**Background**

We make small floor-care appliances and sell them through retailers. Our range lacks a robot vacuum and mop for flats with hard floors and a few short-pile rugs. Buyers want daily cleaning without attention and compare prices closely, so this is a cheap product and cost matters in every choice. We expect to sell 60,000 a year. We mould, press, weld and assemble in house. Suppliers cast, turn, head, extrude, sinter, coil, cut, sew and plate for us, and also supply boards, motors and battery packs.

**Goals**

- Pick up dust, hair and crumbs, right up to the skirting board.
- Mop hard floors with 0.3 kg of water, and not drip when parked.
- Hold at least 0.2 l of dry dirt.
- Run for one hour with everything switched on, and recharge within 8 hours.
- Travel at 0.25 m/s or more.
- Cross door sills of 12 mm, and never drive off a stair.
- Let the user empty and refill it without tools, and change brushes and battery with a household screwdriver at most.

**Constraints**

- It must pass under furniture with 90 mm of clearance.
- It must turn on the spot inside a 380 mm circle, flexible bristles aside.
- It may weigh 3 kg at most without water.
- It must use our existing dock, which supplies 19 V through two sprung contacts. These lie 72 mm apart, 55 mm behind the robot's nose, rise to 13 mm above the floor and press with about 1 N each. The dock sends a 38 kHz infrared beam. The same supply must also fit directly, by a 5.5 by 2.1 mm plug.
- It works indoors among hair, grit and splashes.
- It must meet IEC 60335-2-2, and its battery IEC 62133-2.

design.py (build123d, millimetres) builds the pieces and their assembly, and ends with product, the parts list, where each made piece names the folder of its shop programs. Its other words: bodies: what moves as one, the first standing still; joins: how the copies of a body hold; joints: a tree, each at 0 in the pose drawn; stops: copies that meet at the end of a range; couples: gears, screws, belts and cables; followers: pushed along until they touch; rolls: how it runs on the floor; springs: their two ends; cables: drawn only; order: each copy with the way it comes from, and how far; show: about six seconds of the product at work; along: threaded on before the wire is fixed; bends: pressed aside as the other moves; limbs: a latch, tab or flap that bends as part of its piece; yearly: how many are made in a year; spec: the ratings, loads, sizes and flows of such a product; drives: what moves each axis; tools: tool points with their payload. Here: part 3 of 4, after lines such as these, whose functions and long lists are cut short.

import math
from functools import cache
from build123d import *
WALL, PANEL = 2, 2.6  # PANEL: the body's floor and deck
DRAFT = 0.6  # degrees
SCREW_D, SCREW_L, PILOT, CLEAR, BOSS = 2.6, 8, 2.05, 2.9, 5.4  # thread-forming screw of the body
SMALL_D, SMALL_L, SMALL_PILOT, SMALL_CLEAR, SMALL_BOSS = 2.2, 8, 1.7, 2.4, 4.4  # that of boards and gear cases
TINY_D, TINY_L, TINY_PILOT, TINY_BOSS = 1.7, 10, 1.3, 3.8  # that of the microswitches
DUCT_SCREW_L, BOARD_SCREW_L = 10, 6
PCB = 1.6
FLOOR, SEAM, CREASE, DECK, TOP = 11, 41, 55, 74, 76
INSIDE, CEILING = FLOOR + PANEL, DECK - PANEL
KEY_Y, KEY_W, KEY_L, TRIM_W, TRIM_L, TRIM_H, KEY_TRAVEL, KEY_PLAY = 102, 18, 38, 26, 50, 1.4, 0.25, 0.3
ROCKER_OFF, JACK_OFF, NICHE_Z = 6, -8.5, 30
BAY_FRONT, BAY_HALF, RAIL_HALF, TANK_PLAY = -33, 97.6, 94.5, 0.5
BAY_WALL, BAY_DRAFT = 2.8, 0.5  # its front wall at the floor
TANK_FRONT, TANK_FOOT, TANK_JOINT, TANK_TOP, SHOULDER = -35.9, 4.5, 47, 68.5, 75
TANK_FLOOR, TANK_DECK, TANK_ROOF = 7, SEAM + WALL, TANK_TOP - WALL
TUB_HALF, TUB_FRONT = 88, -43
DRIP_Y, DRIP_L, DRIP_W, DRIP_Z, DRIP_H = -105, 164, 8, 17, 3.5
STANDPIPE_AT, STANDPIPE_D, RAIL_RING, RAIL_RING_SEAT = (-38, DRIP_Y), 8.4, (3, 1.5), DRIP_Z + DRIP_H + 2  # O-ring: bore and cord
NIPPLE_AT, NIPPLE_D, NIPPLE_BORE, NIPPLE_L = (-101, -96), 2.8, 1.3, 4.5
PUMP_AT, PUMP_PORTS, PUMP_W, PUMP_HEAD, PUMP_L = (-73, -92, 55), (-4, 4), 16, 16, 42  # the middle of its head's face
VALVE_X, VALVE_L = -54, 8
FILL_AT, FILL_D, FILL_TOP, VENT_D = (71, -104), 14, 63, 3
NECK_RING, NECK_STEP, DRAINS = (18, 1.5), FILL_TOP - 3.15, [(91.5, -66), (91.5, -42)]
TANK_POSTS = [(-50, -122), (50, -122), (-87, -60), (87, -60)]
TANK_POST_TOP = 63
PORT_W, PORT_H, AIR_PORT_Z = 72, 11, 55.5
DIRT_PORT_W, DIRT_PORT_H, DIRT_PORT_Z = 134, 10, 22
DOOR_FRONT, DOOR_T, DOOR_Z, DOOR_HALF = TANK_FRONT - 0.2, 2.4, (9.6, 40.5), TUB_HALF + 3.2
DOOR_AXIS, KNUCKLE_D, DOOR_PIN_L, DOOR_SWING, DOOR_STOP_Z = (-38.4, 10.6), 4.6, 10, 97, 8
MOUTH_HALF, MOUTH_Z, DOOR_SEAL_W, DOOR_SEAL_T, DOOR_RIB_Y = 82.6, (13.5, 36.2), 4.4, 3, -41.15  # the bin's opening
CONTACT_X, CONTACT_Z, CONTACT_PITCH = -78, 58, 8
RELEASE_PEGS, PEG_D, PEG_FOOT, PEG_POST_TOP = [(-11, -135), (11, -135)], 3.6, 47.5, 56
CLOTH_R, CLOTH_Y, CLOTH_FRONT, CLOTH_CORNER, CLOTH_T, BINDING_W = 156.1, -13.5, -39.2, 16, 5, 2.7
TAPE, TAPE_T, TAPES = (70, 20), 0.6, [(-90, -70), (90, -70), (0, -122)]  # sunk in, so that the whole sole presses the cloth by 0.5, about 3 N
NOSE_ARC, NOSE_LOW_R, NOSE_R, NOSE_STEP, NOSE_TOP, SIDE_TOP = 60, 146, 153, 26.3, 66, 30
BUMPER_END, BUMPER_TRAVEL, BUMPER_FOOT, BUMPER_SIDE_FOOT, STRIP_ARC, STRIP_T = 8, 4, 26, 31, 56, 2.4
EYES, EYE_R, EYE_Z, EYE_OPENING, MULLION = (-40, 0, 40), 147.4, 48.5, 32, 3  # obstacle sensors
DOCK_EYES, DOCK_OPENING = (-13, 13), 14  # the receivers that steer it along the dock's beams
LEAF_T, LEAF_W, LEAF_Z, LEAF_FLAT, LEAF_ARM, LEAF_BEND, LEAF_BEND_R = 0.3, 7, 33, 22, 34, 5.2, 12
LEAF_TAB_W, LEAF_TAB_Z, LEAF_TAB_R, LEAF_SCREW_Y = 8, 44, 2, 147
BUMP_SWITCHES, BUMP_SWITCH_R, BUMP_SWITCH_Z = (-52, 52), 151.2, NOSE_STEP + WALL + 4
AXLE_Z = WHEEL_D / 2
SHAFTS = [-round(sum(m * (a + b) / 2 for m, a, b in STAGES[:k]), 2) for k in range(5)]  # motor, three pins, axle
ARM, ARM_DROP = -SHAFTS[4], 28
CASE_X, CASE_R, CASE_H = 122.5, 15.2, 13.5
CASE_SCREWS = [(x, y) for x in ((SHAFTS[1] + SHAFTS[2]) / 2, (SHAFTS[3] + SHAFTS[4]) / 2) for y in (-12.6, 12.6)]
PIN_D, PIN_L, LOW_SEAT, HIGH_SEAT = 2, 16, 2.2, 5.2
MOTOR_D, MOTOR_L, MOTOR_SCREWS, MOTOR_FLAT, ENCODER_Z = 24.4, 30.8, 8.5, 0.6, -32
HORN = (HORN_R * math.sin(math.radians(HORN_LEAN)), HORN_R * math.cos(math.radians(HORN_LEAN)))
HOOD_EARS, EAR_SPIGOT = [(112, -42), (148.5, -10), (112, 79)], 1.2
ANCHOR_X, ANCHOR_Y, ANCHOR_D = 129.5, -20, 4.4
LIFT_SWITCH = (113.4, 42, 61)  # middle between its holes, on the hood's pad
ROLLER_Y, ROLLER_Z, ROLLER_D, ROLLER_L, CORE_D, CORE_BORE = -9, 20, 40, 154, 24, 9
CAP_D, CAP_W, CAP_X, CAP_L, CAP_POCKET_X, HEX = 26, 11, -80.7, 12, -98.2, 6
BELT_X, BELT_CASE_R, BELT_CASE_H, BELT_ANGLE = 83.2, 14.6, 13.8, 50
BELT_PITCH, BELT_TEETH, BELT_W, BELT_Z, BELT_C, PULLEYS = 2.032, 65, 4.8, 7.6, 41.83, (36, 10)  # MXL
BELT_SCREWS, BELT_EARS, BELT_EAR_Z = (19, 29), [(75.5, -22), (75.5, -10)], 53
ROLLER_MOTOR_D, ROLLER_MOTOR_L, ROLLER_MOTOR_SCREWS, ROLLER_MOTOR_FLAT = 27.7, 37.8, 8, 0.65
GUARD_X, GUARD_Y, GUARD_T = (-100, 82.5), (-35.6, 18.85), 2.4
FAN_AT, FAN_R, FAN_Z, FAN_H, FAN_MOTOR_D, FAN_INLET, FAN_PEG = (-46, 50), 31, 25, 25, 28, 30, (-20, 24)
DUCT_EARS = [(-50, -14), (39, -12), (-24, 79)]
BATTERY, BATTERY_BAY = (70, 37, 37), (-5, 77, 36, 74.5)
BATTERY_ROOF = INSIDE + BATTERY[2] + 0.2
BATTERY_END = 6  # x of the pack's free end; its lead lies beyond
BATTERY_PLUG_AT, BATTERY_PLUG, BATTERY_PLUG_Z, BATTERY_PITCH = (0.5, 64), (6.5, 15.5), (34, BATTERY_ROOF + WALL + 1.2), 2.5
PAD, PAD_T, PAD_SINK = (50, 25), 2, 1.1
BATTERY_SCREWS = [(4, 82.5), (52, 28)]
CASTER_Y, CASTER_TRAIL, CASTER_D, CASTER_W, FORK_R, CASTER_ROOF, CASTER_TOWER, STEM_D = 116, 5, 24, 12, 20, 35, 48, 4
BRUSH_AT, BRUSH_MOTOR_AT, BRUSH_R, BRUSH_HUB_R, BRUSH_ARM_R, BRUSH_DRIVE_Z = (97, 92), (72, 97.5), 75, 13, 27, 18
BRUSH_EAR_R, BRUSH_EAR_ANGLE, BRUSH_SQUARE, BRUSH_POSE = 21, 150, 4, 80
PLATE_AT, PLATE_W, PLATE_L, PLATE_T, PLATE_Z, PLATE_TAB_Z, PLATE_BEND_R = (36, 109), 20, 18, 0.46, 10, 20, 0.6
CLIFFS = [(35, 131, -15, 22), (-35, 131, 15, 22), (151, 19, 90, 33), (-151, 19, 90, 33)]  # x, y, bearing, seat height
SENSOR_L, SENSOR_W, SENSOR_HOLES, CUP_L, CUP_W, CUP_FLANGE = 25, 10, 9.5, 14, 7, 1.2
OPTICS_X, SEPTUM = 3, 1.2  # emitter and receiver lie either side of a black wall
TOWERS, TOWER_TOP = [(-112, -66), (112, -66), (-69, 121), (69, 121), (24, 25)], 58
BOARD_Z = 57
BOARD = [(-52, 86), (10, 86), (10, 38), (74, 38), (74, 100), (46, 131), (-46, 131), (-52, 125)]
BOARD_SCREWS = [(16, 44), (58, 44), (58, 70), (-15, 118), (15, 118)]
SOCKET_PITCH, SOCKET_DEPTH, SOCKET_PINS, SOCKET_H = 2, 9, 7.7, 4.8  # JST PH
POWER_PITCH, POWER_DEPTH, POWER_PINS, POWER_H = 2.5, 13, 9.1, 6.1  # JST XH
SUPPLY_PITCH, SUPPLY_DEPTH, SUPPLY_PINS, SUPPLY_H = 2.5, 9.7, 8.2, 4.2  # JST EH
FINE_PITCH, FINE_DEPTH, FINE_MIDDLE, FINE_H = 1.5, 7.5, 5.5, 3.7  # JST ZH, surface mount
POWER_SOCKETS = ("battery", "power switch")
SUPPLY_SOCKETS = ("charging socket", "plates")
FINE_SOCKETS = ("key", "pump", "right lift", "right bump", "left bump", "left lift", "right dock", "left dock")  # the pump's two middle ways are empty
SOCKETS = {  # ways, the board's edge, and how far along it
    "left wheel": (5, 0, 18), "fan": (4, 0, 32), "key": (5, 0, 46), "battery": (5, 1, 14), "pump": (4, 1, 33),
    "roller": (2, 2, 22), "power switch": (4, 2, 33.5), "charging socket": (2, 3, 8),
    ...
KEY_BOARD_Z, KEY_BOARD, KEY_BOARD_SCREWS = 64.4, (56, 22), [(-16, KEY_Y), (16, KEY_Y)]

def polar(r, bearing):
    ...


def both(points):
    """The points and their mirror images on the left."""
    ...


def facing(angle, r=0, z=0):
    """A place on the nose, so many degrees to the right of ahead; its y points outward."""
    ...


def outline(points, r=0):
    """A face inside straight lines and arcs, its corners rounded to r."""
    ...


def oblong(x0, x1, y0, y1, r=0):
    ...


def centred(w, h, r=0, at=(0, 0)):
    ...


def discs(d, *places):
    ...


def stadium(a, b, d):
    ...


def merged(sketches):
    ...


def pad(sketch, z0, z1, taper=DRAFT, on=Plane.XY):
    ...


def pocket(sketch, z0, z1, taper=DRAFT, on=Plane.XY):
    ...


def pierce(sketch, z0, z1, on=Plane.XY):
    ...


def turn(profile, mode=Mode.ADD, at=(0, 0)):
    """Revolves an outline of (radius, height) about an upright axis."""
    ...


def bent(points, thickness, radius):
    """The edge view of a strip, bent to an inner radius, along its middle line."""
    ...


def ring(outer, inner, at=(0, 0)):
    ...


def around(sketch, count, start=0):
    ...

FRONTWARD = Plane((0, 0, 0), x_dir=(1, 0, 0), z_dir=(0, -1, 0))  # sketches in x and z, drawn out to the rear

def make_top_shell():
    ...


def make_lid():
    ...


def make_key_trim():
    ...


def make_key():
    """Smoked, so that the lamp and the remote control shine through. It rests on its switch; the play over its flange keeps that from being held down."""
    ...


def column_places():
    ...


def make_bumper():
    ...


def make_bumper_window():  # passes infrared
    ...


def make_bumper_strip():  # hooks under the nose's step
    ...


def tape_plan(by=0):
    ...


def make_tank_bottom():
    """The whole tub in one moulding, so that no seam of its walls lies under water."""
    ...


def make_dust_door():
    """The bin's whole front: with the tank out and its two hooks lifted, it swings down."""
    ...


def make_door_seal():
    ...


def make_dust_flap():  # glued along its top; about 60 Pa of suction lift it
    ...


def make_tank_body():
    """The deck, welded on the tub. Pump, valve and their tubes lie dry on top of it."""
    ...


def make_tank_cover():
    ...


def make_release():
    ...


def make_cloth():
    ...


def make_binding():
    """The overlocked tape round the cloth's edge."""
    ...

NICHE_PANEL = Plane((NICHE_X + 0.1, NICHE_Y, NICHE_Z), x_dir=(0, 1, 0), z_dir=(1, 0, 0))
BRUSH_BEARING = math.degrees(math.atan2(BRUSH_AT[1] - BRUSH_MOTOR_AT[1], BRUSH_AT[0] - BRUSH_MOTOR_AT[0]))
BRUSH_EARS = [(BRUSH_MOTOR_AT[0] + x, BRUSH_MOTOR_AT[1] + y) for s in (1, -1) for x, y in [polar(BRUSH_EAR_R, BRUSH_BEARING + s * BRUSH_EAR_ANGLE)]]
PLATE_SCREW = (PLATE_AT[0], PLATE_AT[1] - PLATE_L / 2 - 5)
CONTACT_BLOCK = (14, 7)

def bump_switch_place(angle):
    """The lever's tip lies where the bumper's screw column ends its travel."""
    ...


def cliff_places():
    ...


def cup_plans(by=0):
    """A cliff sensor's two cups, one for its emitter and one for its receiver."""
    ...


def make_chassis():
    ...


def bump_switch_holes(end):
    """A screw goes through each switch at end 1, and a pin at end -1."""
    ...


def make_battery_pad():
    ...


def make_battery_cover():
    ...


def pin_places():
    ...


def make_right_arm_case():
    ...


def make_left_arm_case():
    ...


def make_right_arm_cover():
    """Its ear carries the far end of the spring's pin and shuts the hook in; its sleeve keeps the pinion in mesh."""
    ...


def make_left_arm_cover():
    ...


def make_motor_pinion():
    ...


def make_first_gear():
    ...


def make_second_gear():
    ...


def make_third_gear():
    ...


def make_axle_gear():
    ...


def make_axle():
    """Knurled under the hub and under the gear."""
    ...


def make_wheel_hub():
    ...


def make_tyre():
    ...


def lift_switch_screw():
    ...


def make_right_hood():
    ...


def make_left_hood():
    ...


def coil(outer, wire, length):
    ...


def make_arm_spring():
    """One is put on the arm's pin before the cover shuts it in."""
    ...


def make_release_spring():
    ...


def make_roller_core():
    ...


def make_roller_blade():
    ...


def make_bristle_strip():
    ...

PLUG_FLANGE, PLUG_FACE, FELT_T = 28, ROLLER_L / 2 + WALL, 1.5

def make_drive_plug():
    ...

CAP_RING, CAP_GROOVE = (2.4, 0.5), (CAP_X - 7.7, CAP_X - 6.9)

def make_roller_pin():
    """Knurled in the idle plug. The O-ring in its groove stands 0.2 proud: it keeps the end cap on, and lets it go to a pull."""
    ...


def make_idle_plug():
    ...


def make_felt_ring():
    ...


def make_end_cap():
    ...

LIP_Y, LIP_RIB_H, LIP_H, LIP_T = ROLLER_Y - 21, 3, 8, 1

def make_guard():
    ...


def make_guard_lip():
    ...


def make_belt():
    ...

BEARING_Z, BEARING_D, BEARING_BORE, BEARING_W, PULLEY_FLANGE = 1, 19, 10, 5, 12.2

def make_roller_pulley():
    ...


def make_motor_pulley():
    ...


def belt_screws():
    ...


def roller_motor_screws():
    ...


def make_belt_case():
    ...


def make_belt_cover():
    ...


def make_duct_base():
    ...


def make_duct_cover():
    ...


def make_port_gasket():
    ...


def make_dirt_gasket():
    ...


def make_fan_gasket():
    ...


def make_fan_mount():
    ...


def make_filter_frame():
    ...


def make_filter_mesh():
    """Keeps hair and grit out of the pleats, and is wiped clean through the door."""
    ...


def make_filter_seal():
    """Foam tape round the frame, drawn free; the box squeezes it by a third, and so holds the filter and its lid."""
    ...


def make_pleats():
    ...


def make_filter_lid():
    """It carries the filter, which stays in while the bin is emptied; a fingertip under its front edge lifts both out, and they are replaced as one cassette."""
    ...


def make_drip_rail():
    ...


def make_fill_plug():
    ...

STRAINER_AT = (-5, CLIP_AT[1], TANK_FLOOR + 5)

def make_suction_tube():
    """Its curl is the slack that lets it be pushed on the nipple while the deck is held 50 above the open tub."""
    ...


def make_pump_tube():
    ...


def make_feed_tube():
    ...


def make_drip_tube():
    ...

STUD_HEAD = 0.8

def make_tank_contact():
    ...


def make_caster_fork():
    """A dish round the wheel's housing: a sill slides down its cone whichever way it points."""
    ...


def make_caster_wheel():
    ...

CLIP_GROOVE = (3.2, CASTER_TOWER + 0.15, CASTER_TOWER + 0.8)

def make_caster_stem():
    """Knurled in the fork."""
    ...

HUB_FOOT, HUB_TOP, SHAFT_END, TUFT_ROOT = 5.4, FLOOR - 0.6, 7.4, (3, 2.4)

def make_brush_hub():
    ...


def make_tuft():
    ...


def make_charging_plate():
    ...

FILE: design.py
def leaf_paths():
    """Middle lines of the bumper's leaf, from above, and of its screw tab, from the side."""
    y, (dx, dy) = NOSE_R + LEAF_T / 2, polar(LEAF_ARM, LEAF_BEND)
    arms = [(-LEAF_FLAT / 2 - dx, y + dy), (-LEAF_FLAT / 2, y), (LEAF_FLAT / 2, y), (LEAF_FLAT / 2 + dx, y + dy)]
    return arms, [(y, LEAF_Z + LEAF_W), (y, LEAF_TAB_Z + LEAF_T / 2), (LEAF_SCREW_Y - 4.5, LEAF_TAB_Z + LEAF_T / 2)]


def make_bumper_leaf():
    arms, tab = leaf_paths()
    with BuildPart() as leaf:
        pad(bent(arms, LEAF_T, LEAF_BEND_R), LEAF_Z, LEAF_Z + LEAF_W, 0)
        pad(bent(tab, LEAF_T, LEAF_TAB_R), -LEAF_TAB_W / 2, LEAF_TAB_W / 2, 0, Plane.YZ)
        pierce(discs(SMALL_CLEAR, (0, LEAF_SCREW_Y)), LEAF_TAB_Z - 1, LEAF_TAB_Z + 1)
    return leaf.part


def sensor_holes():
    return [(-SENSOR_HOLES, 0), (SENSOR_HOLES, 0)]


def make_cliff_window():
    """Passes infrared only. The chassis' black wall stands between its cups and comes up through its flange."""
    with BuildPart() as window:
        pad(centred(SENSOR_L, SENSOR_W, 2), 0, CUP_FLANGE, 0)
        pad(cup_plans(), 0, -5)
        pocket(cup_plans(-1), CUP_FLANGE, -4)
        pierce(discs(SMALL_CLEAR, *sensor_holes()) + centred(SEPTUM + 0.3, CUP_W - 0.3), 0, CUP_FLANGE)
    return window.part


# Circuit boards, bare

def bare_board(plan, holes):
    with BuildPart() as board:
        pad(plan, 0, PCB, 0)
        pierce(holes, 0, PCB)
    return board.part


MAIN_PLAN, KEY_PLAN, SENSOR_PLAN = outline(BOARD, 2), centred(*KEY_BOARD, 2, (0, KEY_Y)), centred(SENSOR_L, SENSOR_W, 1)
ENCODER_EDGE = 22.5
ENCODER_SOCKET = Pos(ENCODER_EDGE, 0, PCB) * Rot(0, 0, -90)
MOTOR_TABS, TAB_HOLE, ENCODER_PLAN, ENCODER_BORE = [(0, -9.5), (0, 9.5)], 1.3, oblong(-12.5, ENCODER_EDGE, -12.5, 12.5, 5), 4
SENSOR_WIRES, DOCK_WIRES, KEY_WIRES, WIRE_PITCH = (-5.1, 0), (-6.5, 0), (2.5 - KEY_BOARD[0] / 2, KEY_Y - 4), 1.8


def make_main_board():
    return bare_board(MAIN_PLAN, discs(SMALL_CLEAR, *BOARD_SCREWS))


def make_key_board():
    return bare_board(KEY_PLAN, discs(SMALL_CLEAR, *KEY_BOARD_SCREWS))


def make_sensor_board():
    return bare_board(SENSOR_PLAN, discs(SMALL_CLEAR, *sensor_holes()))


def make_dock_board():
    with BuildPart() as board:
        pad(SENSOR_PLAN, 0, PCB, 0)
    return board.part


def make_encoder_board():
    return bare_board(ENCODER_PLAN, discs(ENCODER_BORE) + discs(TAB_HOLE, *MOTOR_TABS))


# Bought parts, drawn simply to their sizes

def rod(d, z0, z1, lead=0.2):
    with BuildPart() as pin:
        pad(discs(d), z0, z1, 0)
        chamfer(pin.edges().filter_by(GeomType.CIRCLE), lead)
    return pin.part


def flatted_shaft(d, z0, z1, flat, flat_from):
    with BuildPart() as shaft:
        add(rod(d, z0, z1))
        pierce(oblong(flat, d, -d, d), flat_from, z1)
    return shaft.part


def bush(bore, outside, length):
    with BuildPart() as sleeve:
        add(rod(outside, 0, length, 0.3))
        pierce(discs(bore), 0, length)
    return sleeve.part


def pan_screw(d, length, head, height, point):
    with BuildPart() as screw:
        turn([(0, -length), (d / 2 - point / 2, -length), (d / 2, point - length), (d / 2, 0), (head / 2, 0), (head / 2, height / 2), (head / 3, height), (0, height)])
        pierce(around(centred(head / 2, head / 8), 2) + centred(head / 8, head / 2), height / 2.5, height)
    return screw.part


def tapping_screw(d, length):
    return pan_screw(d, length, 1.9 * d, 0.83 * d, 0.8 * d)


def o_ring(bore, cord):
    with BuildPart() as seal:
        Torus((bore + cord) / 2, cord / 2)
    return seal.part


def make_e_clip():
    with BuildPart() as clip:
        pad(ring(7, CLIP_GROOVE[0]) - outline([(0, -1.3), (4, -2), (4, 2), (0, 1.3)]), 0, 0.6, 0)
    return clip.part


MOTOR_THREAD = 3.6  # how deep a screw may go in

def can_motor(d, length, boss, boss_h, shaft, screw_d, screws, tabs):
    with BuildPart() as motor:
        add(rod(d, -length, 0, 0.6))
        pierce(ring(d + 1, d - 0.6), -length + 4, -length + 4.4)
        pad(discs(boss), 0, boss_h, 0)
        pad(discs(8), -length, -length - 1.2, 0)
        pad(discs(1.25, *tabs), -length, -length - 3.6, 0)
        pierce(discs(shaft + 0.06), -length - 1.2, boss_h)
        pierce(discs(screw_d, (0, screws), (0, -screws)), -MOTOR_THREAD, 0)
    return motor.part


def make_wheel_motor():
    return can_motor(MOTOR_D, MOTOR_L, 6.4, 1.7, 2, 2, MOTOR_SCREWS, MOTOR_TABS)


MAGNET_Z = ENCODER_Z - PCB - 1.8


def make_encoder_magnet():
    """Slides onto the motor's rear shaft and is bonded with epoxy."""
    with BuildPart() as magnet:
        pad(ring(14, 2.1), MAGNET_Z, MAGNET_Z - 2.5, 0)
    return magnet.part


def make_roller_motor():
    return can_motor(ROLLER_MOTOR_D, ROLLER_MOTOR_L, 10, 2, 2.3, 2.5, ROLLER_MOTOR_SCREWS, MOTOR_TABS)


def make_charging_socket():
    """Takes a 5.5 by 2.1 plug."""
    with BuildPart() as socket:
        turn([(0, -11), (3.7, -11), (4, -7), (4, 0), (5, 0), (5, 1.5), (2.9, 1.5), (2.9, -8), (1, -8), (1, 0), (0, 0)])
        pad(merged(outline([(s * 3.7, -2), (s * 4.6, -2), (s * 3.7, -6.5)]) for s in (1, -1)), -1.2, 1.2, 0, FRONTWARD)
        pad(merged(centred(0.4, 2, at=(x, 0)) for x in (-2, 2)), -11, -15, 0)
    return socket.part


def make_bay_contacts():
    """Snaps in from the bay, so that the tank pushes it onto its rim; the pins are drawn pressed in by half their stroke."""
    w, h = CONTACT_BLOCK
    reach = BAY_FRONT + (CONTACT_Z - FLOOR) * math.tan(math.radians(BAY_DRAFT)) - TANK_FACE - STUD_HEAD
    with BuildPart() as block:
        pad(centred(w + 2, h + 2), 0, 1, 0)
        pad(centred(w - 0.2, h - 0.2), 0, -4.5, 0)
        pad(merged(outline([(s * (w / 2 - 0.1), -2.05), (s * (w / 2 + 0.6), -2.05), (s * (w / 2 - 0.1), -4.5)]) for s in (1, -1)), -2, 2, 0, FRONTWARD)
        pad(discs(2, (-CONTACT_PITCH / 2, 0), (CONTACT_PITCH / 2, 0)), -8, reach + 0.02, 0)
    return block.part


def make_fan_housing():
    top, peg = FAN_Z + FAN_H, (FAN_PEG[0] - FAN_AT[0], FAN_PEG[1] - FAN_AT[1])
    volute = lambda inset: discs(2 * (FAN_R - inset)) + oblong(-FAN_R - 3 - inset, 0, -FAN_R + inset, -9 - inset)
    with BuildPart() as housing:
        pad(volute(0), FAN_Z, top, 0)
        pad(discs(FAN_MOTOR_D), FAN_Z, INSIDE + WALL, 0)
        pad(stadium((0, 0), peg, 8), FAN_Z, FAN_Z + WALL, 0)
        pierce(volute(1.6), FAN_Z + WALL, top - 1.6)
        pierce(discs(FAN_INLET), top - 1.6, top)
        pierce(discs(3.1), INSIDE + 4, FAN_Z + WALL)
        pierce(discs(3.4, peg), FAN_Z, FAN_Z + WALL)
    return housing.part


def make_fan_impeller():
    low, r = FAN_Z + WALL + 0.5, FAN_R - 5
    blade = outline([polar(9, 0), (polar(17, 26), polar(r - 0.6, 38)), polar(r - 0.6, 40.5), (polar(17, 30), polar(9, 7))])
    with BuildPart() as impeller:
        turn([(0, INSIDE + 4.2), (1.5, INSIDE + 4.2), (1.5, low), (r, low), (r, low + 1.4), (8, low + 2), (3, low + 10), (0, low + 11)])
        pad(around(blade, 9), low + 1, FAN_Z + FAN_H - 3, 0)
    return impeller.part


BRUSH_REACH = math.dist(BRUSH_AT, BRUSH_MOTOR_AT)


def brush_drive_ears():
    return [(x - BRUSH_REACH, y) for s in (1, -1) for x, y in [polar(BRUSH_EAR_R, s * BRUSH_EAR_ANGLE)]]


def make_brush_drive():
    """Flat motor on a three-gear case; the output is at the origin, the motor at -x."""
    motor, top = (-BRUSH_REACH, 0), BRUSH_DRIVE_Z + 12
    x, y = polar(17.5, 73)
    case = outline([(motor[0] + x, y), ((motor[0] - 17.5, 0), (motor[0] + x, -y)), polar(10, -73), ((10, 0), polar(10, 73))])
    with BuildPart() as drive:
        pad(case, BRUSH_DRIVE_Z, top, 0)
        pad(discs(32, motor), top, top + 18, 0)
        pad(discs(1.25, (motor[0], -10), (motor[0], 10)) + discs(7, motor), top + 18, top + 20, 0)
        pad(discs(12), BRUSH_DRIVE_Z, FLOOR + 0.5, 0)
        pad(merged(stadium(motor, ear, 7) for ear in brush_drive_ears()), BRUSH_DRIVE_Z + 3, BRUSH_DRIVE_Z + 5, 0)
        pierce(discs(CLEAR, *brush_drive_ears()), BRUSH_DRIVE_Z, top)
        pierce(discs(6.1), FLOOR, top - 3)
    return drive.part


def make_brush_shaft():
    with BuildPart() as shaft:
        pad(discs(6), HUB_TOP + 0.1, BRUSH_DRIVE_Z + 8.9, 0)
        pad(centred(BRUSH_SQUARE, BRUSH_SQUARE), SHAFT_END, HUB_TOP + 0.1, 0)
        pierce(discs(2), SHAFT_END, SHAFT_END + 6)
    return shaft.part


def make_pump():
    """z runs along its axis, from the face that carries the two ports."""
    ports = [(x, 0) for x in PUMP_PORTS]
    with BuildPart() as pump:
        pad(centred(PUMP_W, PUMP_W, 2), 0, -PUMP_HEAD, 0)
        pad(discs(PUMP_W), -PUMP_HEAD, -PUMP_L, 0)
        pad(discs(1.2, *ports), -PUMP_L, -PUMP_L - 2, 0)
        pad(discs(NIPPLE_D, *ports), 0, NIPPLE_L, 0)
        pierce(discs(2.1), -PUMP_L, -7)
        pierce(oblong(-5, 5, -5, PUMP_W), -PUMP_HEAD + 2, -PUMP_HEAD + 8)
        pierce(stadium(*ports, NIPPLE_BORE), -3.5, -1.5)
        pierce(discs(NIPPLE_BORE, *ports), -2, NIPPLE_L)
    return pump.part


def make_pump_crank():
    with BuildPart() as crank:
        pad(discs(2), -PUMP_L - 1, -7.1, 0)
        pad(discs(7, (1, 0)), -PUMP_HEAD + 2.2, -PUMP_HEAD + 7.8, 0)
    return crank.part


def make_check_valve():
    """Its spring holds back 500 mm of water, and the full tank presses with 20; drawn open."""
    with BuildPart() as valve:
        add(rod(7, -VALVE_L / 2, VALVE_L / 2, 0.8))
        pad(discs(NIPPLE_D), -VALVE_L / 2 - NIPPLE_L, VALVE_L / 2 + NIPPLE_L, 0)
        pierce(discs(NIPPLE_BORE), -VALVE_L / 2 - NIPPLE_L, VALVE_L / 2 + NIPPLE_L)
    return valve.part


def make_vent_valve():
    """Lets air in and no water out; drawn open."""
    r = VENT_D / 2 + 0.1
    with BuildPart() as valve:
        turn([(0.9, 0.6), (2.3, 0.6), (2.3, 0), (r, 0), (r, -2.5), (0.8, -5.5), (0.4, -5.5), (0.9, -2.5)])
    return valve.part


def make_strainer():
    with BuildPart() as strainer:
        turn([(3, -4.5), (4, -4.5), (4, 0), (1.2, 0), (1.2, 3.8), (0.6, 3.8), (0.6, -1), (3, -1)])
    return strainer.part


def make_battery():
    length, width, height = BATTERY
    with BuildPart() as pack:
        pad(centred(width, height, 9.2, (0, height / 2)), -length / 2, length / 2, 0, Plane.YZ)
    return pack.part


def make_battery_plug():
    """The pack's latching plug in its socket, which snaps into the pocket's roof from below."""
    (w, l), (foot, end), top = BATTERY_PLUG, BATTERY_PLUG_Z, BATTERY_ROOF + WALL
    with BuildPart() as pair:
        pad(centred(w, l), foot, end, 0)
        pad(centred(w + 1.5, l + 1.5), BATTERY_ROOF - 1, BATTERY_ROOF, 0)
        pad(merged(outline([(s * w / 2, top), (s * (w / 2 + 0.6), top), (s * w / 2, end)]) for s in (1, -1)), -2, 2, 0, FRONTWARD)
        pad(oblong(0, w / 2 + 1.4, -2.5, 2.5), foot + 2, foot + 11, 0)  # latch
    return pair.part


def socket(ways, pitch=SOCKET_PITCH, depth=SOCKET_DEPTH, height=SOCKET_H, ends=1):
    """Side-entry header with its keyed plug in it; the wires leave at y = 0 toward +y. Its ends add so many pitches to its width."""
    half = (ways + ends) * pitch / 2
    with BuildPart() as header:
        pad(oblong(-half, half, -depth, -1.5), 0, height, 0)
        pad(oblong(-half + 0.6, half - 0.6, -1.5, 0), 0.4, height - 0.4, 0)
        pierce(oblong(-0.6, 0.6, -5, -1.5), height - 0.4, height)
    return header.part


def power_socket(ways):
    return socket(ways, POWER_PITCH, POWER_DEPTH, POWER_H)


def supply_socket(ways):
    return socket(ways, SUPPLY_PITCH, SUPPLY_DEPTH, SUPPLY_H)


def fine_socket(ways):
    return socket(ways, FINE_PITCH, FINE_DEPTH, FINE_H, ends=2)


def make_tape():
    """The hook or the loop half of the tape that holds the cloth."""
    with BuildPart() as tape:
        pad(tape_plan(), 0, TAPE_T, 0)
    return tape.part


# Microswitch, key switch and power switch, as sold

MICRO_HX = -5.4  # lever's hinge along x
MICRO_HY = 5.3  # lever's hinge above the mounting holes
MICRO_REACH = 10.8  # lever's length from its hinge
MICRO_LIFT = 12.5  # lever's slope at rest
MICRO_WIDE = 3.2  # lever width
MICRO_ROLLER = 0  # roller diameter, 0 for a plain lever
MICRO_RISE = 0  # roller's axis above the lever
MICRO_L = 12.8  # case length
MICRO_H = 6.5  # case height
MICRO_T = 5.8  # case thickness
MICRO_BELOW = 1.5  # mounting holes above the case's foot
MICRO_PITCH = 6.5  # between the mounting holes
MICRO_HOLE = 2  # mounting hole
MICRO_PX = -1.5  # plunger from the middle, along x
MICRO_PD = 1.6  # plunger diameter
MICRO_TX = [-5.08, 0, 5.08]  # terminals along x
MICRO_TERM_W = 1.2  # terminal width
MICRO_TERM_L = 3.5  # terminal length
MICRO_TERM_T = 0.5  # terminal thickness
MICRO_EYE = 0  # hole in the terminal, 0 for none


def make_micro_case():
    top = MICRO_H - MICRO_BELOW
    with BuildPart() as case:
        with Locations((0, top - MICRO_H / 2, MICRO_T / 2)):
            Box(MICRO_L, MICRO_H, MICRO_T)
        chamfer(case.edges().filter_by(Axis.Z), 0.4)
        with Locations((-MICRO_PITCH / 2, 0, MICRO_T / 2), (MICRO_PITCH / 2, 0, MICRO_T / 2)):
            Cylinder(MICRO_HOLE / 2, MICRO_T, mode=Mode.SUBTRACT)
        with Locations((MICRO_PX, top - 1.4, MICRO_T / 2)):
            Box(MICRO_PD + 0.9, 2.8, MICRO_PD + 0.1, mode=Mode.SUBTRACT)  # the plunger's guide
        with Locations((MICRO_HX, MICRO_HY, MICRO_T / 2)):
            Cylinder(0.65, MICRO_WIDE + 0.2, mode=Mode.SUBTRACT)  # groove for the lever's hinge
        with BuildSketch(Plane.XY.offset(MICRO_T - 1.2)):
            with Locations((0, top - MICRO_H / 2)):
                Rectangle(MICRO_L, MICRO_H)
                Rectangle(MICRO_L - 0.4, MICRO_H - 0.4, mode=Mode.SUBTRACT)
        extrude(amount=0.15, mode=Mode.SUBTRACT)  # joint of case and cover
    return case.part


def make_micro_lever():
    under = (MICRO_PX - MICRO_HX) * math.tan(math.radians(MICRO_LIFT)) + MICRO_HY  # the lever's height over the plunger
    foot = MICRO_H - MICRO_BELOW - 1
    with BuildPart() as lever:
        with Locations(Location((MICRO_HX, MICRO_HY, MICRO_T / 2), (0, 0, MICRO_LIFT))):
            Cylinder(0.6, MICRO_WIDE)  # rolled end, the hinge
            with Locations((MICRO_REACH / 2, 0, 0)):
                Box(MICRO_REACH, 0.3, MICRO_WIDE)
            if MICRO_ROLLER:
                with Locations((MICRO_REACH, MICRO_RISE / 2 + 0.3, MICRO_WIDE / 2 - 0.15), (MICRO_REACH, MICRO_RISE / 2 + 0.3, 0.15 - MICRO_WIDE / 2)):
                    Box(2, MICRO_RISE + 0.9, 0.3)  # ears
                with Locations((MICRO_REACH, MICRO_RISE, 0)):
                    Cylinder(MICRO_ROLLER / 2, MICRO_WIDE - 0.6)
                    Cylinder(0.6, MICRO_WIDE + 0.4)
        with Locations(Location((MICRO_PX, (under - 0.1 + foot) / 2, MICRO_T / 2), (90, 0, 0))):
            Cylinder(MICRO_PD / 2, under - 0.1 - foot)  # the plunger, which follows the lever
    return lever.part


def make_micro_terminals():
    with BuildPart() as tabs:
        with Locations(*[(x, -MICRO_BELOW - MICRO_TERM_L / 2, MICRO_T / 2) for x in MICRO_TX]):
            Box(MICRO_TERM_T, MICRO_TERM_L, MICRO_TERM_W)
        if MICRO_EYE:
            with Locations(*[Location((x, -MICRO_BELOW - MICRO_TERM_L + 2.2, MICRO_T / 2), (0, 90, 0)) for x in MICRO_TX]):
                Cylinder(MICRO_EYE / 2, 2, mode=Mode.SUBTRACT)
    return tabs.part


TACT_W = 6  # body, both ways
TACT_H = 5  # height of the button's top over the board
TACT_HB = 3.5  # height of the body over the board
TACT_BUTTON = 3.5  # button diameter
TACT_RIM = 5  # height of the button's round part; below H if a square head for a cap stands on it
TACT_SQ = 0.0  # side of the square head, 0 if none
TACT_PX = 8  # terminals apart along x, middle of hole or pad
TACT_PY = 4.5  # terminals apart along y
TACT_LEG = 0.7  # terminal width
TACT_PIN = 0  # terminal length below the board's top, 0 for surface mount
TACT_SPAN = 9  # width over the terminals


def make_tact_body():
    side, pin = TACT_W / 2, TACT_PX / 2
    leg = [(side - 0.3, 1), (side - 0.3, 1.3), (side + 0.7, 1.3), (side + 0.7, 0.3), (TACT_SPAN / 2, 0.3), (TACT_SPAN / 2, 0), (side + 0.4, 0), (side + 0.4, 1)]
    if TACT_PIN:  # kinked, so that it holds in the board until it is soldered
        leg = [(side - 0.3, 1), (side - 0.3, 1.3), (pin + 0.15, 1.3), (pin + 0.15, 0), (TACT_SPAN / 2, -1), (pin + 0.15, -2), (pin + 0.1, -TACT_PIN),
               (pin - 0.1, -TACT_PIN), (pin - 0.15, -2), (TACT_SPAN / 2 - 0.3, -1), (pin - 0.15, 0), (pin - 0.15, 1)]
    with BuildPart() as body:
        with Locations((0, 0, (TACT_HB - 0.4) / 2)):
            Box(TACT_W, TACT_W, TACT_HB - 0.4)
        with Locations((0, 0, TACT_HB - 0.2)):
            Box(TACT_W - 0.3, TACT_W - 0.3, 0.4)  # the steel cover
        with Locations(*[(s * 0.38 * TACT_W, t * 0.38 * TACT_W, TACT_HB + 0.1) for s in (-1, 1) for t in (-1, 1)]):
            Cylinder(0.07 * TACT_W, 0.2)  # the pegs that rivet it on
        with Locations((0, 0, TACT_HB)):
            Cylinder(TACT_BUTTON / 2 + 0.1, 2.6, mode=Mode.SUBTRACT)
        for y in (-TACT_PY / 2, TACT_PY / 2):
            with BuildSketch(Plane.XZ.offset(y)):
                with BuildLine():
                    Polyline(*leg, close=True)
                make_face()
                mirror(about=Plane.YZ)
            extrude(amount=TACT_LEG / 2, both=True)
    return body.part


def make_tact_button():
    with BuildPart() as button:
        with Locations((0, 0, TACT_HB - 0.8)):
            Cylinder(TACT_BUTTON / 2, TACT_RIM - TACT_HB + 0.8, align=(Align.CENTER, Align.CENTER, Align.MIN))
        chamfer(button.faces().sort_by(Axis.Z)[-1].edges(), 0.15)
        if TACT_SQ:
            with Locations((0, 0, (TACT_RIM + TACT_H) / 2)):
                Box(TACT_SQ, TACT_SQ, TACT_H - TACT_RIM)  # a cap presses onto it
    return button.part


ROCKER_L = 15  # rim length, in front of the panel
ROCKER_W = 10.5  # rim width
ROCKER_RIM = 1.5  # rim thickness
ROCKER_CUT_L = 13.5  # cut-out length
ROCKER_CUT_W = 8.5  # cut-out width
ROCKER_PANEL_MIN = 0.8  # thinnest panel
ROCKER_PANEL_MAX = 2  # thickest panel
ROCKER_DEPTH = 10.5  # body depth behind the panel's front, without the tabs
ROCKER_TILT = 11  # tilt of the rocker to either side
ROCKER_TAB_W = 2.8  # width of the push-on tabs
ROCKER_TAB_L = 6  # length of the tabs
ROCKER_TABS = [[0, 0], [5, 0]]  # tabs' places, x and y


def make_rocker_housing():
    with BuildPart() as housing:
        with Locations((0, 0, ROCKER_RIM / 2)):
            Box(ROCKER_L, ROCKER_W, ROCKER_RIM)
        fillet(housing.edges().filter_by(Axis.Z), 1)
        chamfer(housing.faces().sort_by(Axis.Z)[-1].edges(), 0.5)
        with Locations((0, 0, -ROCKER_DEPTH / 2)):
            Box(ROCKER_CUT_L - 0.3, ROCKER_CUT_W - 0.3, ROCKER_DEPTH)
        with BuildSketch(Plane.XZ):  # snap wedges at both ends; their slopes take every panel thickness
            end = ROCKER_CUT_L / 2 - 0.2
            Polygon((end, -ROCKER_PANEL_MIN), (end + 0.75, -ROCKER_PANEL_MAX - 0.4), (end, -ROCKER_DEPTH * 0.65), align=None)
            mirror(about=Plane.YZ)
        extrude(amount=ROCKER_CUT_W * 0.22, both=True)
        with Locations((0, 0, -2.5 - ROCKER_L / 10)):  # well for the rocker
            Box(ROCKER_CUT_L - 2.3, ROCKER_CUT_W - 1.7, ROCKER_L, align=(Align.CENTER, Align.CENTER, Align.MIN), mode=Mode.SUBTRACT)
        with Locations(Location((0, 0, ROCKER_RIM / 2), (90, 0, 0))):
            Cylinder(0.65, ROCKER_CUT_W - 0.8, mode=Mode.SUBTRACT)  # the rocker's pivots snap in here
        with Locations(*[(x, y, -ROCKER_DEPTH - ROCKER_TAB_L / 2) for x, y in ROCKER_TABS]):
            Box(0.8, ROCKER_TAB_W, ROCKER_TAB_L)
        with Locations(*[Location((x, y, -ROCKER_DEPTH - ROCKER_TAB_L * 0.6), (0, 90, 0)) for x, y in ROCKER_TABS]):
            Cylinder(ROCKER_TAB_W / 7, 2, mode=Mode.SUBTRACT)
    return housing.part


def make_rocker_rocker():
    r, slope = ROCKER_CUT_L / 2 - 1.3, math.tan(math.radians(ROCKER_TILT))
    top = ROCKER_RIM / 2 + 0.3  # height of the V's bottom above the pivot
    with BuildPart() as level:
        with BuildSketch(Plane.XZ):
            Circle(r)
            Polygon((0, top), (r, top + r * slope), (r, -2), (-r, -2), (-r, top + r * slope), align=None, mode=Mode.INTERSECT)
        extrude(amount=ROCKER_CUT_W / 2 - 1, both=True)
        with Locations(Location((0, 0, 0), (90, 0, 0))):
            Cylinder(0.6, ROCKER_CUT_W - 0.9)
        with BuildSketch(Plane(Location((0.55 * r, 0, top + 0.55 * r * slope), (0, -ROCKER_TILT, 0)))):
            Rectangle(r * 0.4, 0.6)  # I: on
        extrude(amount=-0.2, mode=Mode.SUBTRACT)
        with BuildSketch(Plane(Location((-0.55 * r, 0, top + 0.55 * r * slope), (0, ROCKER_TILT, 0)))):
            Circle(r * 0.2)  # O: off
            Circle(r * 0.2 - 0.5, mode=Mode.SUBTRACT)
        extrude(amount=-0.2, mode=Mode.SUBTRACT)
    with BuildPart() as rocker:
        with Locations(Location((0, 0, ROCKER_RIM / 2), (0, -ROCKER_TILT, 0))):
            add(level.part)
    return rocker.part


# Where the pieces lie

SIDES = {"right": 1, "left": -1}


def arm_place(side):
    return Plane((side * CASE_X, ARM, AXLE_Z), x_dir=(0, 1, 0), z_dir=(side, 0, 0)).location


def on_arms(*spots):
    """These spots of an arm's own frame, on the right arm and then on the left."""
    return [arm_place(side) * Pos(*spot) for side in SIDES.values() for spot in spots or [(0, 0, 0)]]


def upright(places, z):
    return [Pos(x, y, z) for x, y in places]


def hanging(places, z):
    return [Pos(x, y, z) * Rot(180, 0, 0) for x, y in places]


def on_bay_wall(x, z, face=1):
    """A place on the drafted front wall of the bay: on its rear face, or with -1 on its front face."""
    lean = (z - FLOOR) * math.tan(math.radians(BAY_DRAFT))
    return Pos(x, BAY_FRONT + lean if face > 0 else BAY_FRONT + BAY_WALL - lean, z) * Rot(face * (90 - BAY_DRAFT), 0, 0)


def socket_place(name):
    _, edge, along = SOCKETS[name]
    start, end = Vector(BOARD[edge]), Vector(BOARD[(edge + 1) % len(BOARD)])
    way = (end - start).normalized()
    return Pos(start + way * along) * Pos(0, 0, BOARD_Z + PCB) * Rot(0, 0, math.degrees(math.atan2(way.Y, way.X)) + 180)


def sockets_of(ways):
    return [socket_place(name) for name in SOCKETS if SOCKETS[name][0] == ways and name not in POWER_SOCKETS + SUPPLY_SOCKETS + FINE_SOCKETS]


def fine_sockets_of(ways):
    return [socket_place(name) for name in FINE_SOCKETS if SOCKETS[name][0] == ways]


ROLLER = Plane.YZ.location * Pos(ROLLER_Y, ROLLER_Z)
BELT_CASE = ROLLER * Pos(0, 0, BELT_X)
BELT = BELT_CASE * Rot(0, 0, BELT_ANGLE)
ROLLER_MOTOR = BELT * Pos(BELT_C, 0)
BRUSHES = [Pos(*BRUSH_AT) * Rot(0, 0, BRUSH_BEARING), Pos(-BRUSH_AT[0], BRUSH_AT[1]) * Rot(0, 0, 180 - BRUSH_BEARING)]
# On the floor the bristles clear the wheels; a wheel that has dropped brushes them aside as they pass
BRUSH_HUBS = [at * Rot(0, 0, side * BRUSH_POSE) for at, side in zip(BRUSHES, SIDES.values())]
CASTER = Pos(0, CASTER_Y)
CASTER_AXLE = Plane.YZ.location * Pos(CASTER_Y - CASTER_TRAIL, CASTER_D / 2)
CLIFF_SEATS = [at * Pos(0, 0, seat) for at, (*_, seat) in zip(cliff_places(), CLIFFS)]
CLIFF_BOARDS = [at * Pos(0, 0, CUP_FLANGE + PCB) * Rot(180, 0, 0) for at in CLIFF_SEATS]
EYE_BOARDS, DOCK_BOARDS = [[facing(a, EYE_R - PCB, EYE_Z + SENSOR_W / 2) * Rot(-90, 0, 0) for a in angles] for angles in (EYES, DOCK_EYES)]
ENCODERS = [at * Rot(180, 0, 0) for at in on_arms((0, 0, ENCODER_Z))]
SWITCH_SCREWS = hanging(both([lift_switch_screw()]), LIFT_SWITCH[2] - MICRO_T) + upright(bump_switch_holes(1), BUMP_SWITCH_Z + MICRO_T)
SWITCHES = [*upright(both([LIFT_SWITCH[:2]]), LIFT_SWITCH[2] - MICRO_T), bump_switch_place(BUMP_SWITCHES[1]) * Pos(0, 0, BUMP_SWITCH_Z),
            bump_switch_place(BUMP_SWITCHES[0]) * Pos(0, 0, BUMP_SWITCH_Z + MICRO_T) * Rot(0, 180, 0)]
ROCKER, JACK = NICHE_PANEL.location * Pos(ROCKER_OFF, 0) * Rot(0, 0, 180), NICHE_PANEL.location * Pos(JACK_OFF, 0)
BAY_CONTACTS = on_bay_wall(CONTACT_X, CONTACT_Z)
TANK_FACE = TANK_FRONT - (CONTACT_Z - TANK_JOINT) * math.tan(math.radians(DRAFT))
TANK_CONTACTS = [Pos(CONTACT_X + s * CONTACT_PITCH / 2, TANK_FACE, CONTACT_Z) * Rot(-90, 0, 0) for s in (1, -1)]
PUMP = Pos(PUMP_AT) * Rot(90, 0, 0)
DOOR_SEAL = Pos(0, TUB_FRONT - (sum(MOUTH_Z) / 2 - TANK_FLOOR) * math.tan(math.radians(DRAFT)), sum(MOUTH_Z) / 2) * Rot(DRAFT - 90, 0, 0)
DOOR_PINS = [Pos(s * DOOR_HALF, *DOOR_AXIS) * Rot(0, -90 * s, 0) for s in (1, -1)]
PACK = Pos(BATTERY_END + BATTERY[0] / 2, sum(BATTERY_BAY[2:]) / 2, BATTERY_ROOF - BATTERY[2])
KEY_SWITCH = Pos(0, KEY_Y, KEY_BOARD_Z + PCB)
SPRING_Z = AXLE_Z + HORN[1]

if __name__ == "__main__":
    body_screw, small_screw = tapping_screw(SCREW_D, SCREW_L), tapping_screw(SMALL_D, SMALL_L)
    gear_pin, sensor_board, port_gasket = rod(PIN_D, 0, PIN_L), make_sensor_board(), make_port_gasket()
    assembly = Compound(children=[
        Location() * make_chassis(),  # Chassis-1
        Location() * make_top_shell(),  # Top shell-1
        *[at * body_screw for at in hanging(TOWERS, TOWER_TOP - WALL)],  # Shell screw
        Location() * make_lid(),  # Lid-1
        Location() * make_key_trim(),  # Key trim-1
        Location() * make_key(),  # Key-1
        Pos(0, 0, KEY_BOARD_Z) * make_key_board(),  # Key board-1
        KEY_SWITCH * make_tact_body(),  # Key switch-1
        KEY_SWITCH * make_tact_button(),  # Key switch plunger-1
        *[at * small_screw for at in hanging(KEY_BOARD_SCREWS, KEY_BOARD_Z)],  # Key board screw
        Location() * make_bumper(),  # Bumper-1
        Location() * make_bumper_window(),  # Bumper window-1
        Location() * make_bumper_strip(),  # Bumper strip-1
        *[at * small_screw for at in hanging(column_places(), BUMPER_FOOT - STRIP_T)],  # Strip screw
        Location() * make_bumper_leaf(),  # Bumper leaf-1
        Pos(0, LEAF_SCREW_Y, LEAF_TAB_Z + LEAF_T) * small_screw,  # Leaf screw-1
        *[at * make_micro_case() for at in SWITCHES],  # Microswitch
        *[at * make_micro_lever() for at in SWITCHES],  # Switch lever
        *[at * make_micro_terminals() for at in SWITCHES],  # Switch terminals
        *[at * tapping_screw(TINY_D, TINY_L) for at in SWITCH_SCREWS],  # Switch screw
        arm_place(1) * make_right_arm_case(),  # Right arm case-1
        arm_place(-1) * make_left_arm_case(),  # Left arm case-1
        arm_place(1) * make_right_arm_cover(),  # Right arm cover-1
        arm_place(-1) * make_left_arm_cover(),  # Left arm cover-1
        *[at * small_screw for at in on_arms(*[(x, y, CASE_H + WALL) for x, y in CASE_SCREWS])],  # Arm screw
        *[at * bush(5, 9, 5) for at in on_arms((-ARM, 0, -3))],  # Axle bush
        *[at * bush(3, 6, 4) for at in on_arms((-ARM, 0, CASE_H))],  # Cover bush
        *[at * make_wheel_motor() for at in on_arms()],  # Wheel motor
        *[at * flatted_shaft(2, -38, 7, MOTOR_FLAT, WALL) for at in on_arms()],  # Wheel motor shaft
        *[at * pan_screw(2, 4, 4, 1.6, 0.24) for at in on_arms((0, MOTOR_SCREWS, WALL), (0, -MOTOR_SCREWS, WALL))],  # Wheel motor screw
        *[at * make_encoder_board() for at in ENCODERS],  # Encoder board
        *[at * ENCODER_SOCKET * socket(5) for at in ENCODERS],  # Wheel socket
        *[at * make_encoder_magnet() for at in on_arms()],  # Encoder magnet
        *[at * gear_pin for at in on_arms(*pin_places())],  # Gear pin
        *[at * make_motor_pinion() for at in on_arms()],  # Motor pinion
        *[at * make_first_gear() for at in on_arms((SHAFTS[1], 0))],  # First gear
        *[at * make_second_gear() for at in on_arms((SHAFTS[2], 0))],  # Second gear
        *[at * make_third_gear() for at in on_arms((SHAFTS[3], 0))],  # Third gear
        *[at * make_axle_gear() for at in on_arms((-ARM, 0))],  # Axle gear
        *[at * make_axle() for at in on_arms((-ARM, 0))],  # Axle
        *[at * make_wheel_hub() for at in on_arms((-ARM, 0))],  # Wheel hub
        *[at * make_tyre() for at in on_arms((-ARM, 0))],  # Tyre
        *[at * Rot(-90, 0, 0) * make_arm_spring() for at in upright(both([(ANCHOR_X, ANCHOR_Y + ANCHOR_D / 2)]), SPRING_Z)],  # Arm spring
        Location() * make_right_hood(),  # Right hood-1
        Location() * make_left_hood(),  # Left hood-1
        *[at * body_screw for at in upright(both(HOOD_EARS), AXLE_Z + EAR_SPIGOT + WALL)],  # Hood screw
        CASTER * make_caster_fork(),  # Caster fork-1
        CASTER * make_caster_stem(),  # Caster stem-1
        CASTER * Pos(0, 0, CLIP_GROOVE[1]) * make_e_clip(),  # Caster clip-1
        CASTER_AXLE * make_caster_wheel(),  # Caster wheel-1
        CASTER_AXLE * Pos(0, 0, -PIN_L / 2) * gear_pin,  # Caster pin-1
        *[at * make_brush_drive() for at in BRUSHES],  # Brush drive
        *[at * make_brush_shaft() for at in BRUSH_HUBS],  # Brush shaft
        *[at * body_screw for at in upright(both(BRUSH_EARS), BRUSH_DRIVE_Z + 5)],  # Brush drive screw
        *[at * make_brush_hub() for at in BRUSH_HUBS],  # Brush hub
        *[at * Rot(0, 0, 120 * k) * make_tuft() for at in BRUSH_HUBS for k in range(3)],  # Tuft
        *[at * pan_screw(2, 5, 4, 1.6, 0.24) for at in hanging(both([BRUSH_AT]), HUB_FOOT)],  # Brush screw
        BELT_CASE * make_belt_case(),  # Belt case-1
        BELT_CASE * make_belt_cover(),  # Belt cover-1
        *[BELT_CASE * at * small_screw for at in upright(belt_screws(), BELT_CASE_H + WALL)],  # Belt cover screw
        *[at * body_screw for at in upright(BELT_EARS, BELT_EAR_Z + 2.2)],  # Belt case screw
        ROLLER_MOTOR * make_roller_motor(),  # Roller motor-1
        ROLLER_MOTOR * flatted_shaft(2.3, -39, 12, ROLLER_MOTOR_FLAT, 4),  # Roller motor shaft-1
        *[BELT_CASE * at * pan_screw(2.5, 5, 5, 2.1, 0.27) for at in upright(roller_motor_screws(), WALL)],  # Roller motor screw
        ROLLER_MOTOR * make_motor_pulley(),  # Motor pulley-1
        BELT * make_belt(),  # Belt-1
        BELT * make_roller_pulley(),  # Roller pulley-1
        BELT * Pos(0, 0, BEARING_Z) * bush(12.9, BEARING_D, BEARING_W),  # Bearing outer ring-1
        BELT * Pos(0, 0, BEARING_Z) * coil(12.9, (12.9 - BEARING_BORE) / 2, BEARING_W),  # Bearing inner ring-1
        ROLLER * Rot(0, 0, BELT_ANGLE) * make_roller_core(),  # Roller core-1
        *[ROLLER * Rot(0, 0, BELT_ANGLE + a) * make_roller_blade() for a in (0, 180)],  # Roller blade
        *[ROLLER * Rot(0, 0, BELT_ANGLE + a) * make_bristle_strip() for a in (90, 270)],  # Bristle strip
        ROLLER * Rot(0, 0, BELT_ANGLE) * make_drive_plug(),  # Drive plug-1
        ROLLER * Rot(0, 0, BELT_ANGLE) * make_idle_plug(),  # Idle plug-1
        *[ROLLER * Pos(0, 0, z) * make_felt_ring() for z in (PLUG_FACE, -PLUG_FACE - FELT_T)],  # Felt ring
        ROLLER * make_roller_pin(),  # Roller pin-1
        ROLLER * Pos(0, 0, sum(CAP_GROOVE) / 2) * o_ring(*CAP_RING),  # Cap ring-1
        ROLLER * make_end_cap(),  # End cap-1

        ROLLER * Pos(0, 0, CAP_X - 6) * bush(3, 6, 6),  # Cap bush-1
        Location() * make_guard(),  # Guard-1
        Pos(0, LIP_Y + 1.6 + LIP_T, FLOOR - GUARD_T - LIP_H) * Rot(90, 0, 0) * make_guard_lip(),  # Guard lip-1
        Pos(*FAN_AT) * make_fan_mount(),  # Fan mount-1
        Pos(*FAN_AT) * make_fan_housing(),  # Fan-1
        Pos(*FAN_AT) * make_fan_impeller(),  # Fan impeller-1
        Pos(*FAN_AT, FAN_Z + FAN_H) * make_fan_gasket(),  # Fan gasket-1
        Location() * make_duct_base(),  # Duct base-1
        Location() * make_duct_cover(),  # Duct cover-1
        *[at * tapping_screw(SCREW_D, DUCT_SCREW_L) for at in upright(DUCT_EARS, AIR_PORT_Z + WALL)],  # Duct screw
        *[on_bay_wall(0, AIR_PORT_Z + PORT_H / 2, face) * port_gasket for face in (1, -1)],  # Port gasket
        on_bay_wall(0, DIRT_PORT_Z + DIRT_PORT_H / 2) * make_dirt_gasket(),  # Dirt gasket-1
        PACK * make_battery(),  # Battery-1
        Pos(*BATTERY_PLUG_AT) * make_battery_plug(),  # Battery plug-1
        PACK * Pos(0, 0, INSIDE - PAD_SINK - BATTERY_ROOF + BATTERY[2]) * make_battery_pad(),  # Battery pad-1
        Location() * make_battery_cover(),  # Battery cover-1
        *[at * body_screw for at in hanging(BATTERY_SCREWS, FLOOR + 2.6)],  # Battery cover screw
        Pos(0, 0, BOARD_Z) * make_main_board(),  # Main board-1
        *[at * tapping_screw(SMALL_D, BOARD_SCREW_L) for at in upright(BOARD_SCREWS, BOARD_Z + PCB)],  # Board screw
        *[at * socket(2) for at in sockets_of(2)],  # Socket 2
        *[at * socket(3) for at in sockets_of(3)],  # Socket 3
        *[at * socket(4) for at in sockets_of(4)],  # Socket 4
        *[at * socket(5) for at in sockets_of(5)],  # Socket 5
        socket_place("battery") * power_socket(5),  # Battery socket-1
        socket_place("power switch") * power_socket(4),  # Switch socket-1
        *[socket_place(name) * supply_socket(2) for name in SUPPLY_SOCKETS],  # Supply socket
        *[at * fine_socket(2) for at in fine_sockets_of(2)],  # Fine socket 2
        *[at * fine_socket(3) for at in fine_sockets_of(3)],  # Fine socket 3
        *[at * fine_socket(4) for at in fine_sockets_of(4)],  # Fine socket 4
        *[at * fine_socket(5) for at in fine_sockets_of(5)],  # Fine socket 5
        *[at * make_cliff_window() for at in CLIFF_SEATS],  # Cliff window
        *[at * sensor_board for at in CLIFF_BOARDS + EYE_BOARDS],  # Sensor board
        *[at * make_dock_board() for at in DOCK_BOARDS],  # Dock board
        *[seat * at * small_screw for seat in CLIFF_SEATS for at in upright(sensor_holes(), CUP_FLANGE + PCB)],  # Cliff screw
        *[at * make_charging_plate() for at in upright(both([PLATE_AT]), 0)],  # Charging plate
        *[at * small_screw for at in upright(both([PLATE_SCREW]), PLATE_TAB_Z + PLATE_T)],  # Plate screw
        ROCKER * make_rocker_housing(),  # Power switch-1
        ROCKER * make_rocker_rocker(),  # Power rocker-1
        JACK * make_charging_socket(),  # Charging socket-1
        BAY_CONTACTS * make_bay_contacts(),  # Bay contacts-1
        Location() * make_tank_body(),  # Tank body-1
        Location() * make_tank_bottom(),  # Tank bottom-1
        Location() * make_dust_door(),  # Dust door-1
        Location() * make_dust_flap(),  # Dust flap-1
        DOOR_SEAL * make_door_seal(),  # Door seal-1
        *[at * rod(PIN_D, 0, DOOR_PIN_L) for at in DOOR_PINS],  # Door pin
        Location() * make_tank_cover(),  # Tank cover-1
        *[at * body_screw for at in upright(TANK_POSTS, TANK_POST_TOP + WALL)],  # Tank screw
        Location() * make_release(),  # Release-1
        *[at * make_release_spring() for at in upright(RELEASE_PEGS, PEG_POST_TOP)],  # Release spring
        *[at * make_tank_contact() for at in TANK_CONTACTS],  # Tank contact
        PUMP * make_pump(),  # Pump-1
        PUMP * make_pump_crank(),  # Pump crank-1
        Location() * make_suction_tube(),  # Suction tube-1
        Location() * make_pump_tube(),  # Pump tube-1
        Location() * make_feed_tube(),  # Feed tube-1
        Pos(VALVE_X, DRIP_Y, PUMP_AT[2]) * Rot(0, 90, 0) * make_check_valve(),  # Check valve-1
        Location() * make_drip_tube(),  # Drip tube-1
        Pos(STRAINER_AT) * make_strainer(),  # Strainer-1
        Location() * make_drip_rail(),  # Drip rail-1
        Pos(*FILL_AT) * make_fill_plug(),  # Fill plug-1
        Pos(*FILL_AT, FILL_TOP + 2.5) * make_vent_valve(),  # Vent valve-1
        Pos(*FILL_AT, (NECK_STEP + FILL_TOP - 2) / 2) * o_ring(*NECK_RING),  # Neck ring-1
        Pos(*STANDPIPE_AT, RAIL_RING_SEAT + RAIL_RING[1] / 2) * o_ring(*RAIL_RING),  # Rail ring-1
        Location() * make_filter_frame(),  # Filter frame-1
        Location() * make_pleats(),  # Filter paper-1
        Location() * make_filter_mesh(),  # Filter mesh-1
        Location() * make_filter_seal(),  # Filter seal-1
        Location() * make_filter_lid(),  # Filter lid-1
        *[at * make_tape() for at in upright(TAPES, CLOTH_T)],  # Hook tape
        *[at * make_tape() for at in upright(TAPES, CLOTH_T - TAPE_T)],  # Loop tape
        Location() * make_cloth(),  # Cloth-1
        Location() * make_binding(),  # Binding-1
    ])


# The product

UP, DOWN, RIGHT, LEFT, AHEAD, BEHIND = [0, 0, 1], [0, 0, -1], [1, 0, 0], [-1, 0, 0], [0, 1, 0], [0, -1, 0]
BLACK, GREY, WHITE, TINT = "black plastic", "#55555f plastic", "#e8e6dc plastic", "#3a4468 clear plastic"
BRONZE = "sintered bronze SINT-A50, oil-soaked"


def copies(name, first, last=None):
    return [f"{name}-{k}" for k in range(first, (last or first) + 1)]


def of_side(k, *names, each=1):
    """The copies of these pieces on the right (k = 1) or on the left (2)."""
    return [copy for name in names for copy in copies(name, (k - 1) * each + 1, k * each)]


def point(place, *spot):
    return [round(v, 3) for v in (place * Pos(*spot or (0, 0, 0))).position]


def way(place, *along):
    return [round(v, 4) for v in (place * Pos(*along)).position - place.position]


def made(name, material, finish):
    return {name: {"folder": name.lower().replace(" ", "_"), "material": material, "finish": finish}}


def bought(name, sold_as, material, finish, grams, **more):
    return {name: {"bought": sold_as, "material": material, "finish": finish, "grams": grams, **more}}


def tapped(d, pitch, places, z0, z1):
    return [{"male": False, "d": d, "pitch": pitch, "from": [x, y, z0], "to": [x, y, z1]} for x, y in places]


def put(names, source=None, travel=40):
    names = [names] if isinstance(names, str) else names
    return {"put": names, "from": source, "travel": travel} if source else {"put": names}


def group(name, source, travel, *steps):
    return [{"group": name, "steps": list(steps)}, put(f"@{name}", source, travel)]


def hinge(name, on, at, axis, **more):
    return {"name": name, "type": "hinge", "on": on, "moves": name, "at": at, "axis": axis, **more}


def slide(name, on, at, axis, travel, **more):
    return {"name": name, "type": "slide", "on": on, "moves": name, "at": at, "axis": axis, "range": [0, travel], **more}


WHEEL_MOTOR, BRUSH_DRIVE = "DC motor 370, 12 V 5000 rpm 3 W, double shaft with flat", "side brush gear motor 12 V 0.6 W, 40:1, 150 rpm"
ROLLER_MOTOR_NAME, BLOWER = "DC motor 385, 12 V 5000 rpm 8 W, shaft with flat", "brushless fan motor 14.4 V 20 W with impeller, volute and driver"
MICROSWITCH, KEY_SWITCH_NAME = "subminiature microswitch with lever, 13 x 6, 3 A, PCB", "tactile switch 6 x 6 x 5, surface mount, 3.4 N"
ROCKER_NAME, PUMP_NAME = "rectangular rocker switch 15 x 10.5, cut-out 13.5 x 8.5, 1-pole, 6 A at 125 V", "diaphragm water pump with DC motor, 5 V 0.5 W"
BODY_SCREWS = ["Shell screw", "Hood screw", "Brush drive screw", "Belt case screw", "Battery cover screw", "Tank screw"]
SMALL_SCREWS = ["Key board screw", "Strip screw", "Leaf screw", "Arm screw", "Belt cover screw", "Cliff screw", "Plate screw"]
BLACK_ABS = ["Chassis", "Top shell", "Bumper", "Bumper strip", "Battery cover", "Right arm case", "Left arm case", "Right arm cover", "Left arm cover",
             "Right hood", "Left hood", "Belt case", "Duct base", "Duct cover"]
GREY_ABS = ["Release", "Wheel hub", "Roller core", "Drive plug", "Idle plug", "Guard", "Filter frame"]

PIECES = [
    *[made(name, "ABS", BLACK) for name in BLACK_ABS],
    *[made(name, "ABS", GREY) for name in GREY_ABS],
    *[made(name, "ABS", TINT) for name in ("Tank body", "Tank bottom", "Tank cover", "Filter lid", "Dust door")],
    *[made(name, "acetal (POM)", WHITE) for name in ("Motor pinion", "Second gear", "Axle gear", "Motor pulley", "Roller pulley", "Caster wheel", "End cap")],
    *[made(name, "PA6", WHITE) for name in ("First gear", "Third gear")],
    *[made(name, "PA6", BLACK) for name in ("Caster fork", "Brush hub", "Belt cover")],
    *[made(name, "foam", "black foam") for name in ("Port gasket", "Dirt gasket", "Door seal", "Fan gasket", "Battery pad")],
    made("Arm spring", "spring steel", "steel"), made("Release spring", "stainless steel 304", "stainless steel"),
    *[made(name, "cold-heading steel C10C", "nickel") for name in ("Axle", "Caster stem", "Roller pin")],
    *[made(name, "brass C260", "nickel") for name in ("Charging plate", "Tank contact")],
    *[made(name, "FR4", "green") for name in ("Main board", "Key board", "Sensor board", "Dock board", "Encoder board")],
    made("Lid", "PC", "#9c9ca8 plastic"), made("Key", "PC", "#9c9ca8 clear plastic"), made("Key trim", "ABS", "chrome"),
    *[made(name, "PC", "#1c1418 clear plastic") for name in ("Bumper window", "Cliff window")],
    {"Bumper leaf": {"folder": "bumper_leaf", "material": "stainless spring steel 301", "finish": "stainless steel", "flexible": True}},
    made("Tyre", "TPE", "dark grey rubber"), made("Roller blade", "TPE", "grey rubber"), *[made(name, "rubber NR", "black rubber") for name in ("Guard lip", "Dust flap", "Fan mount")],
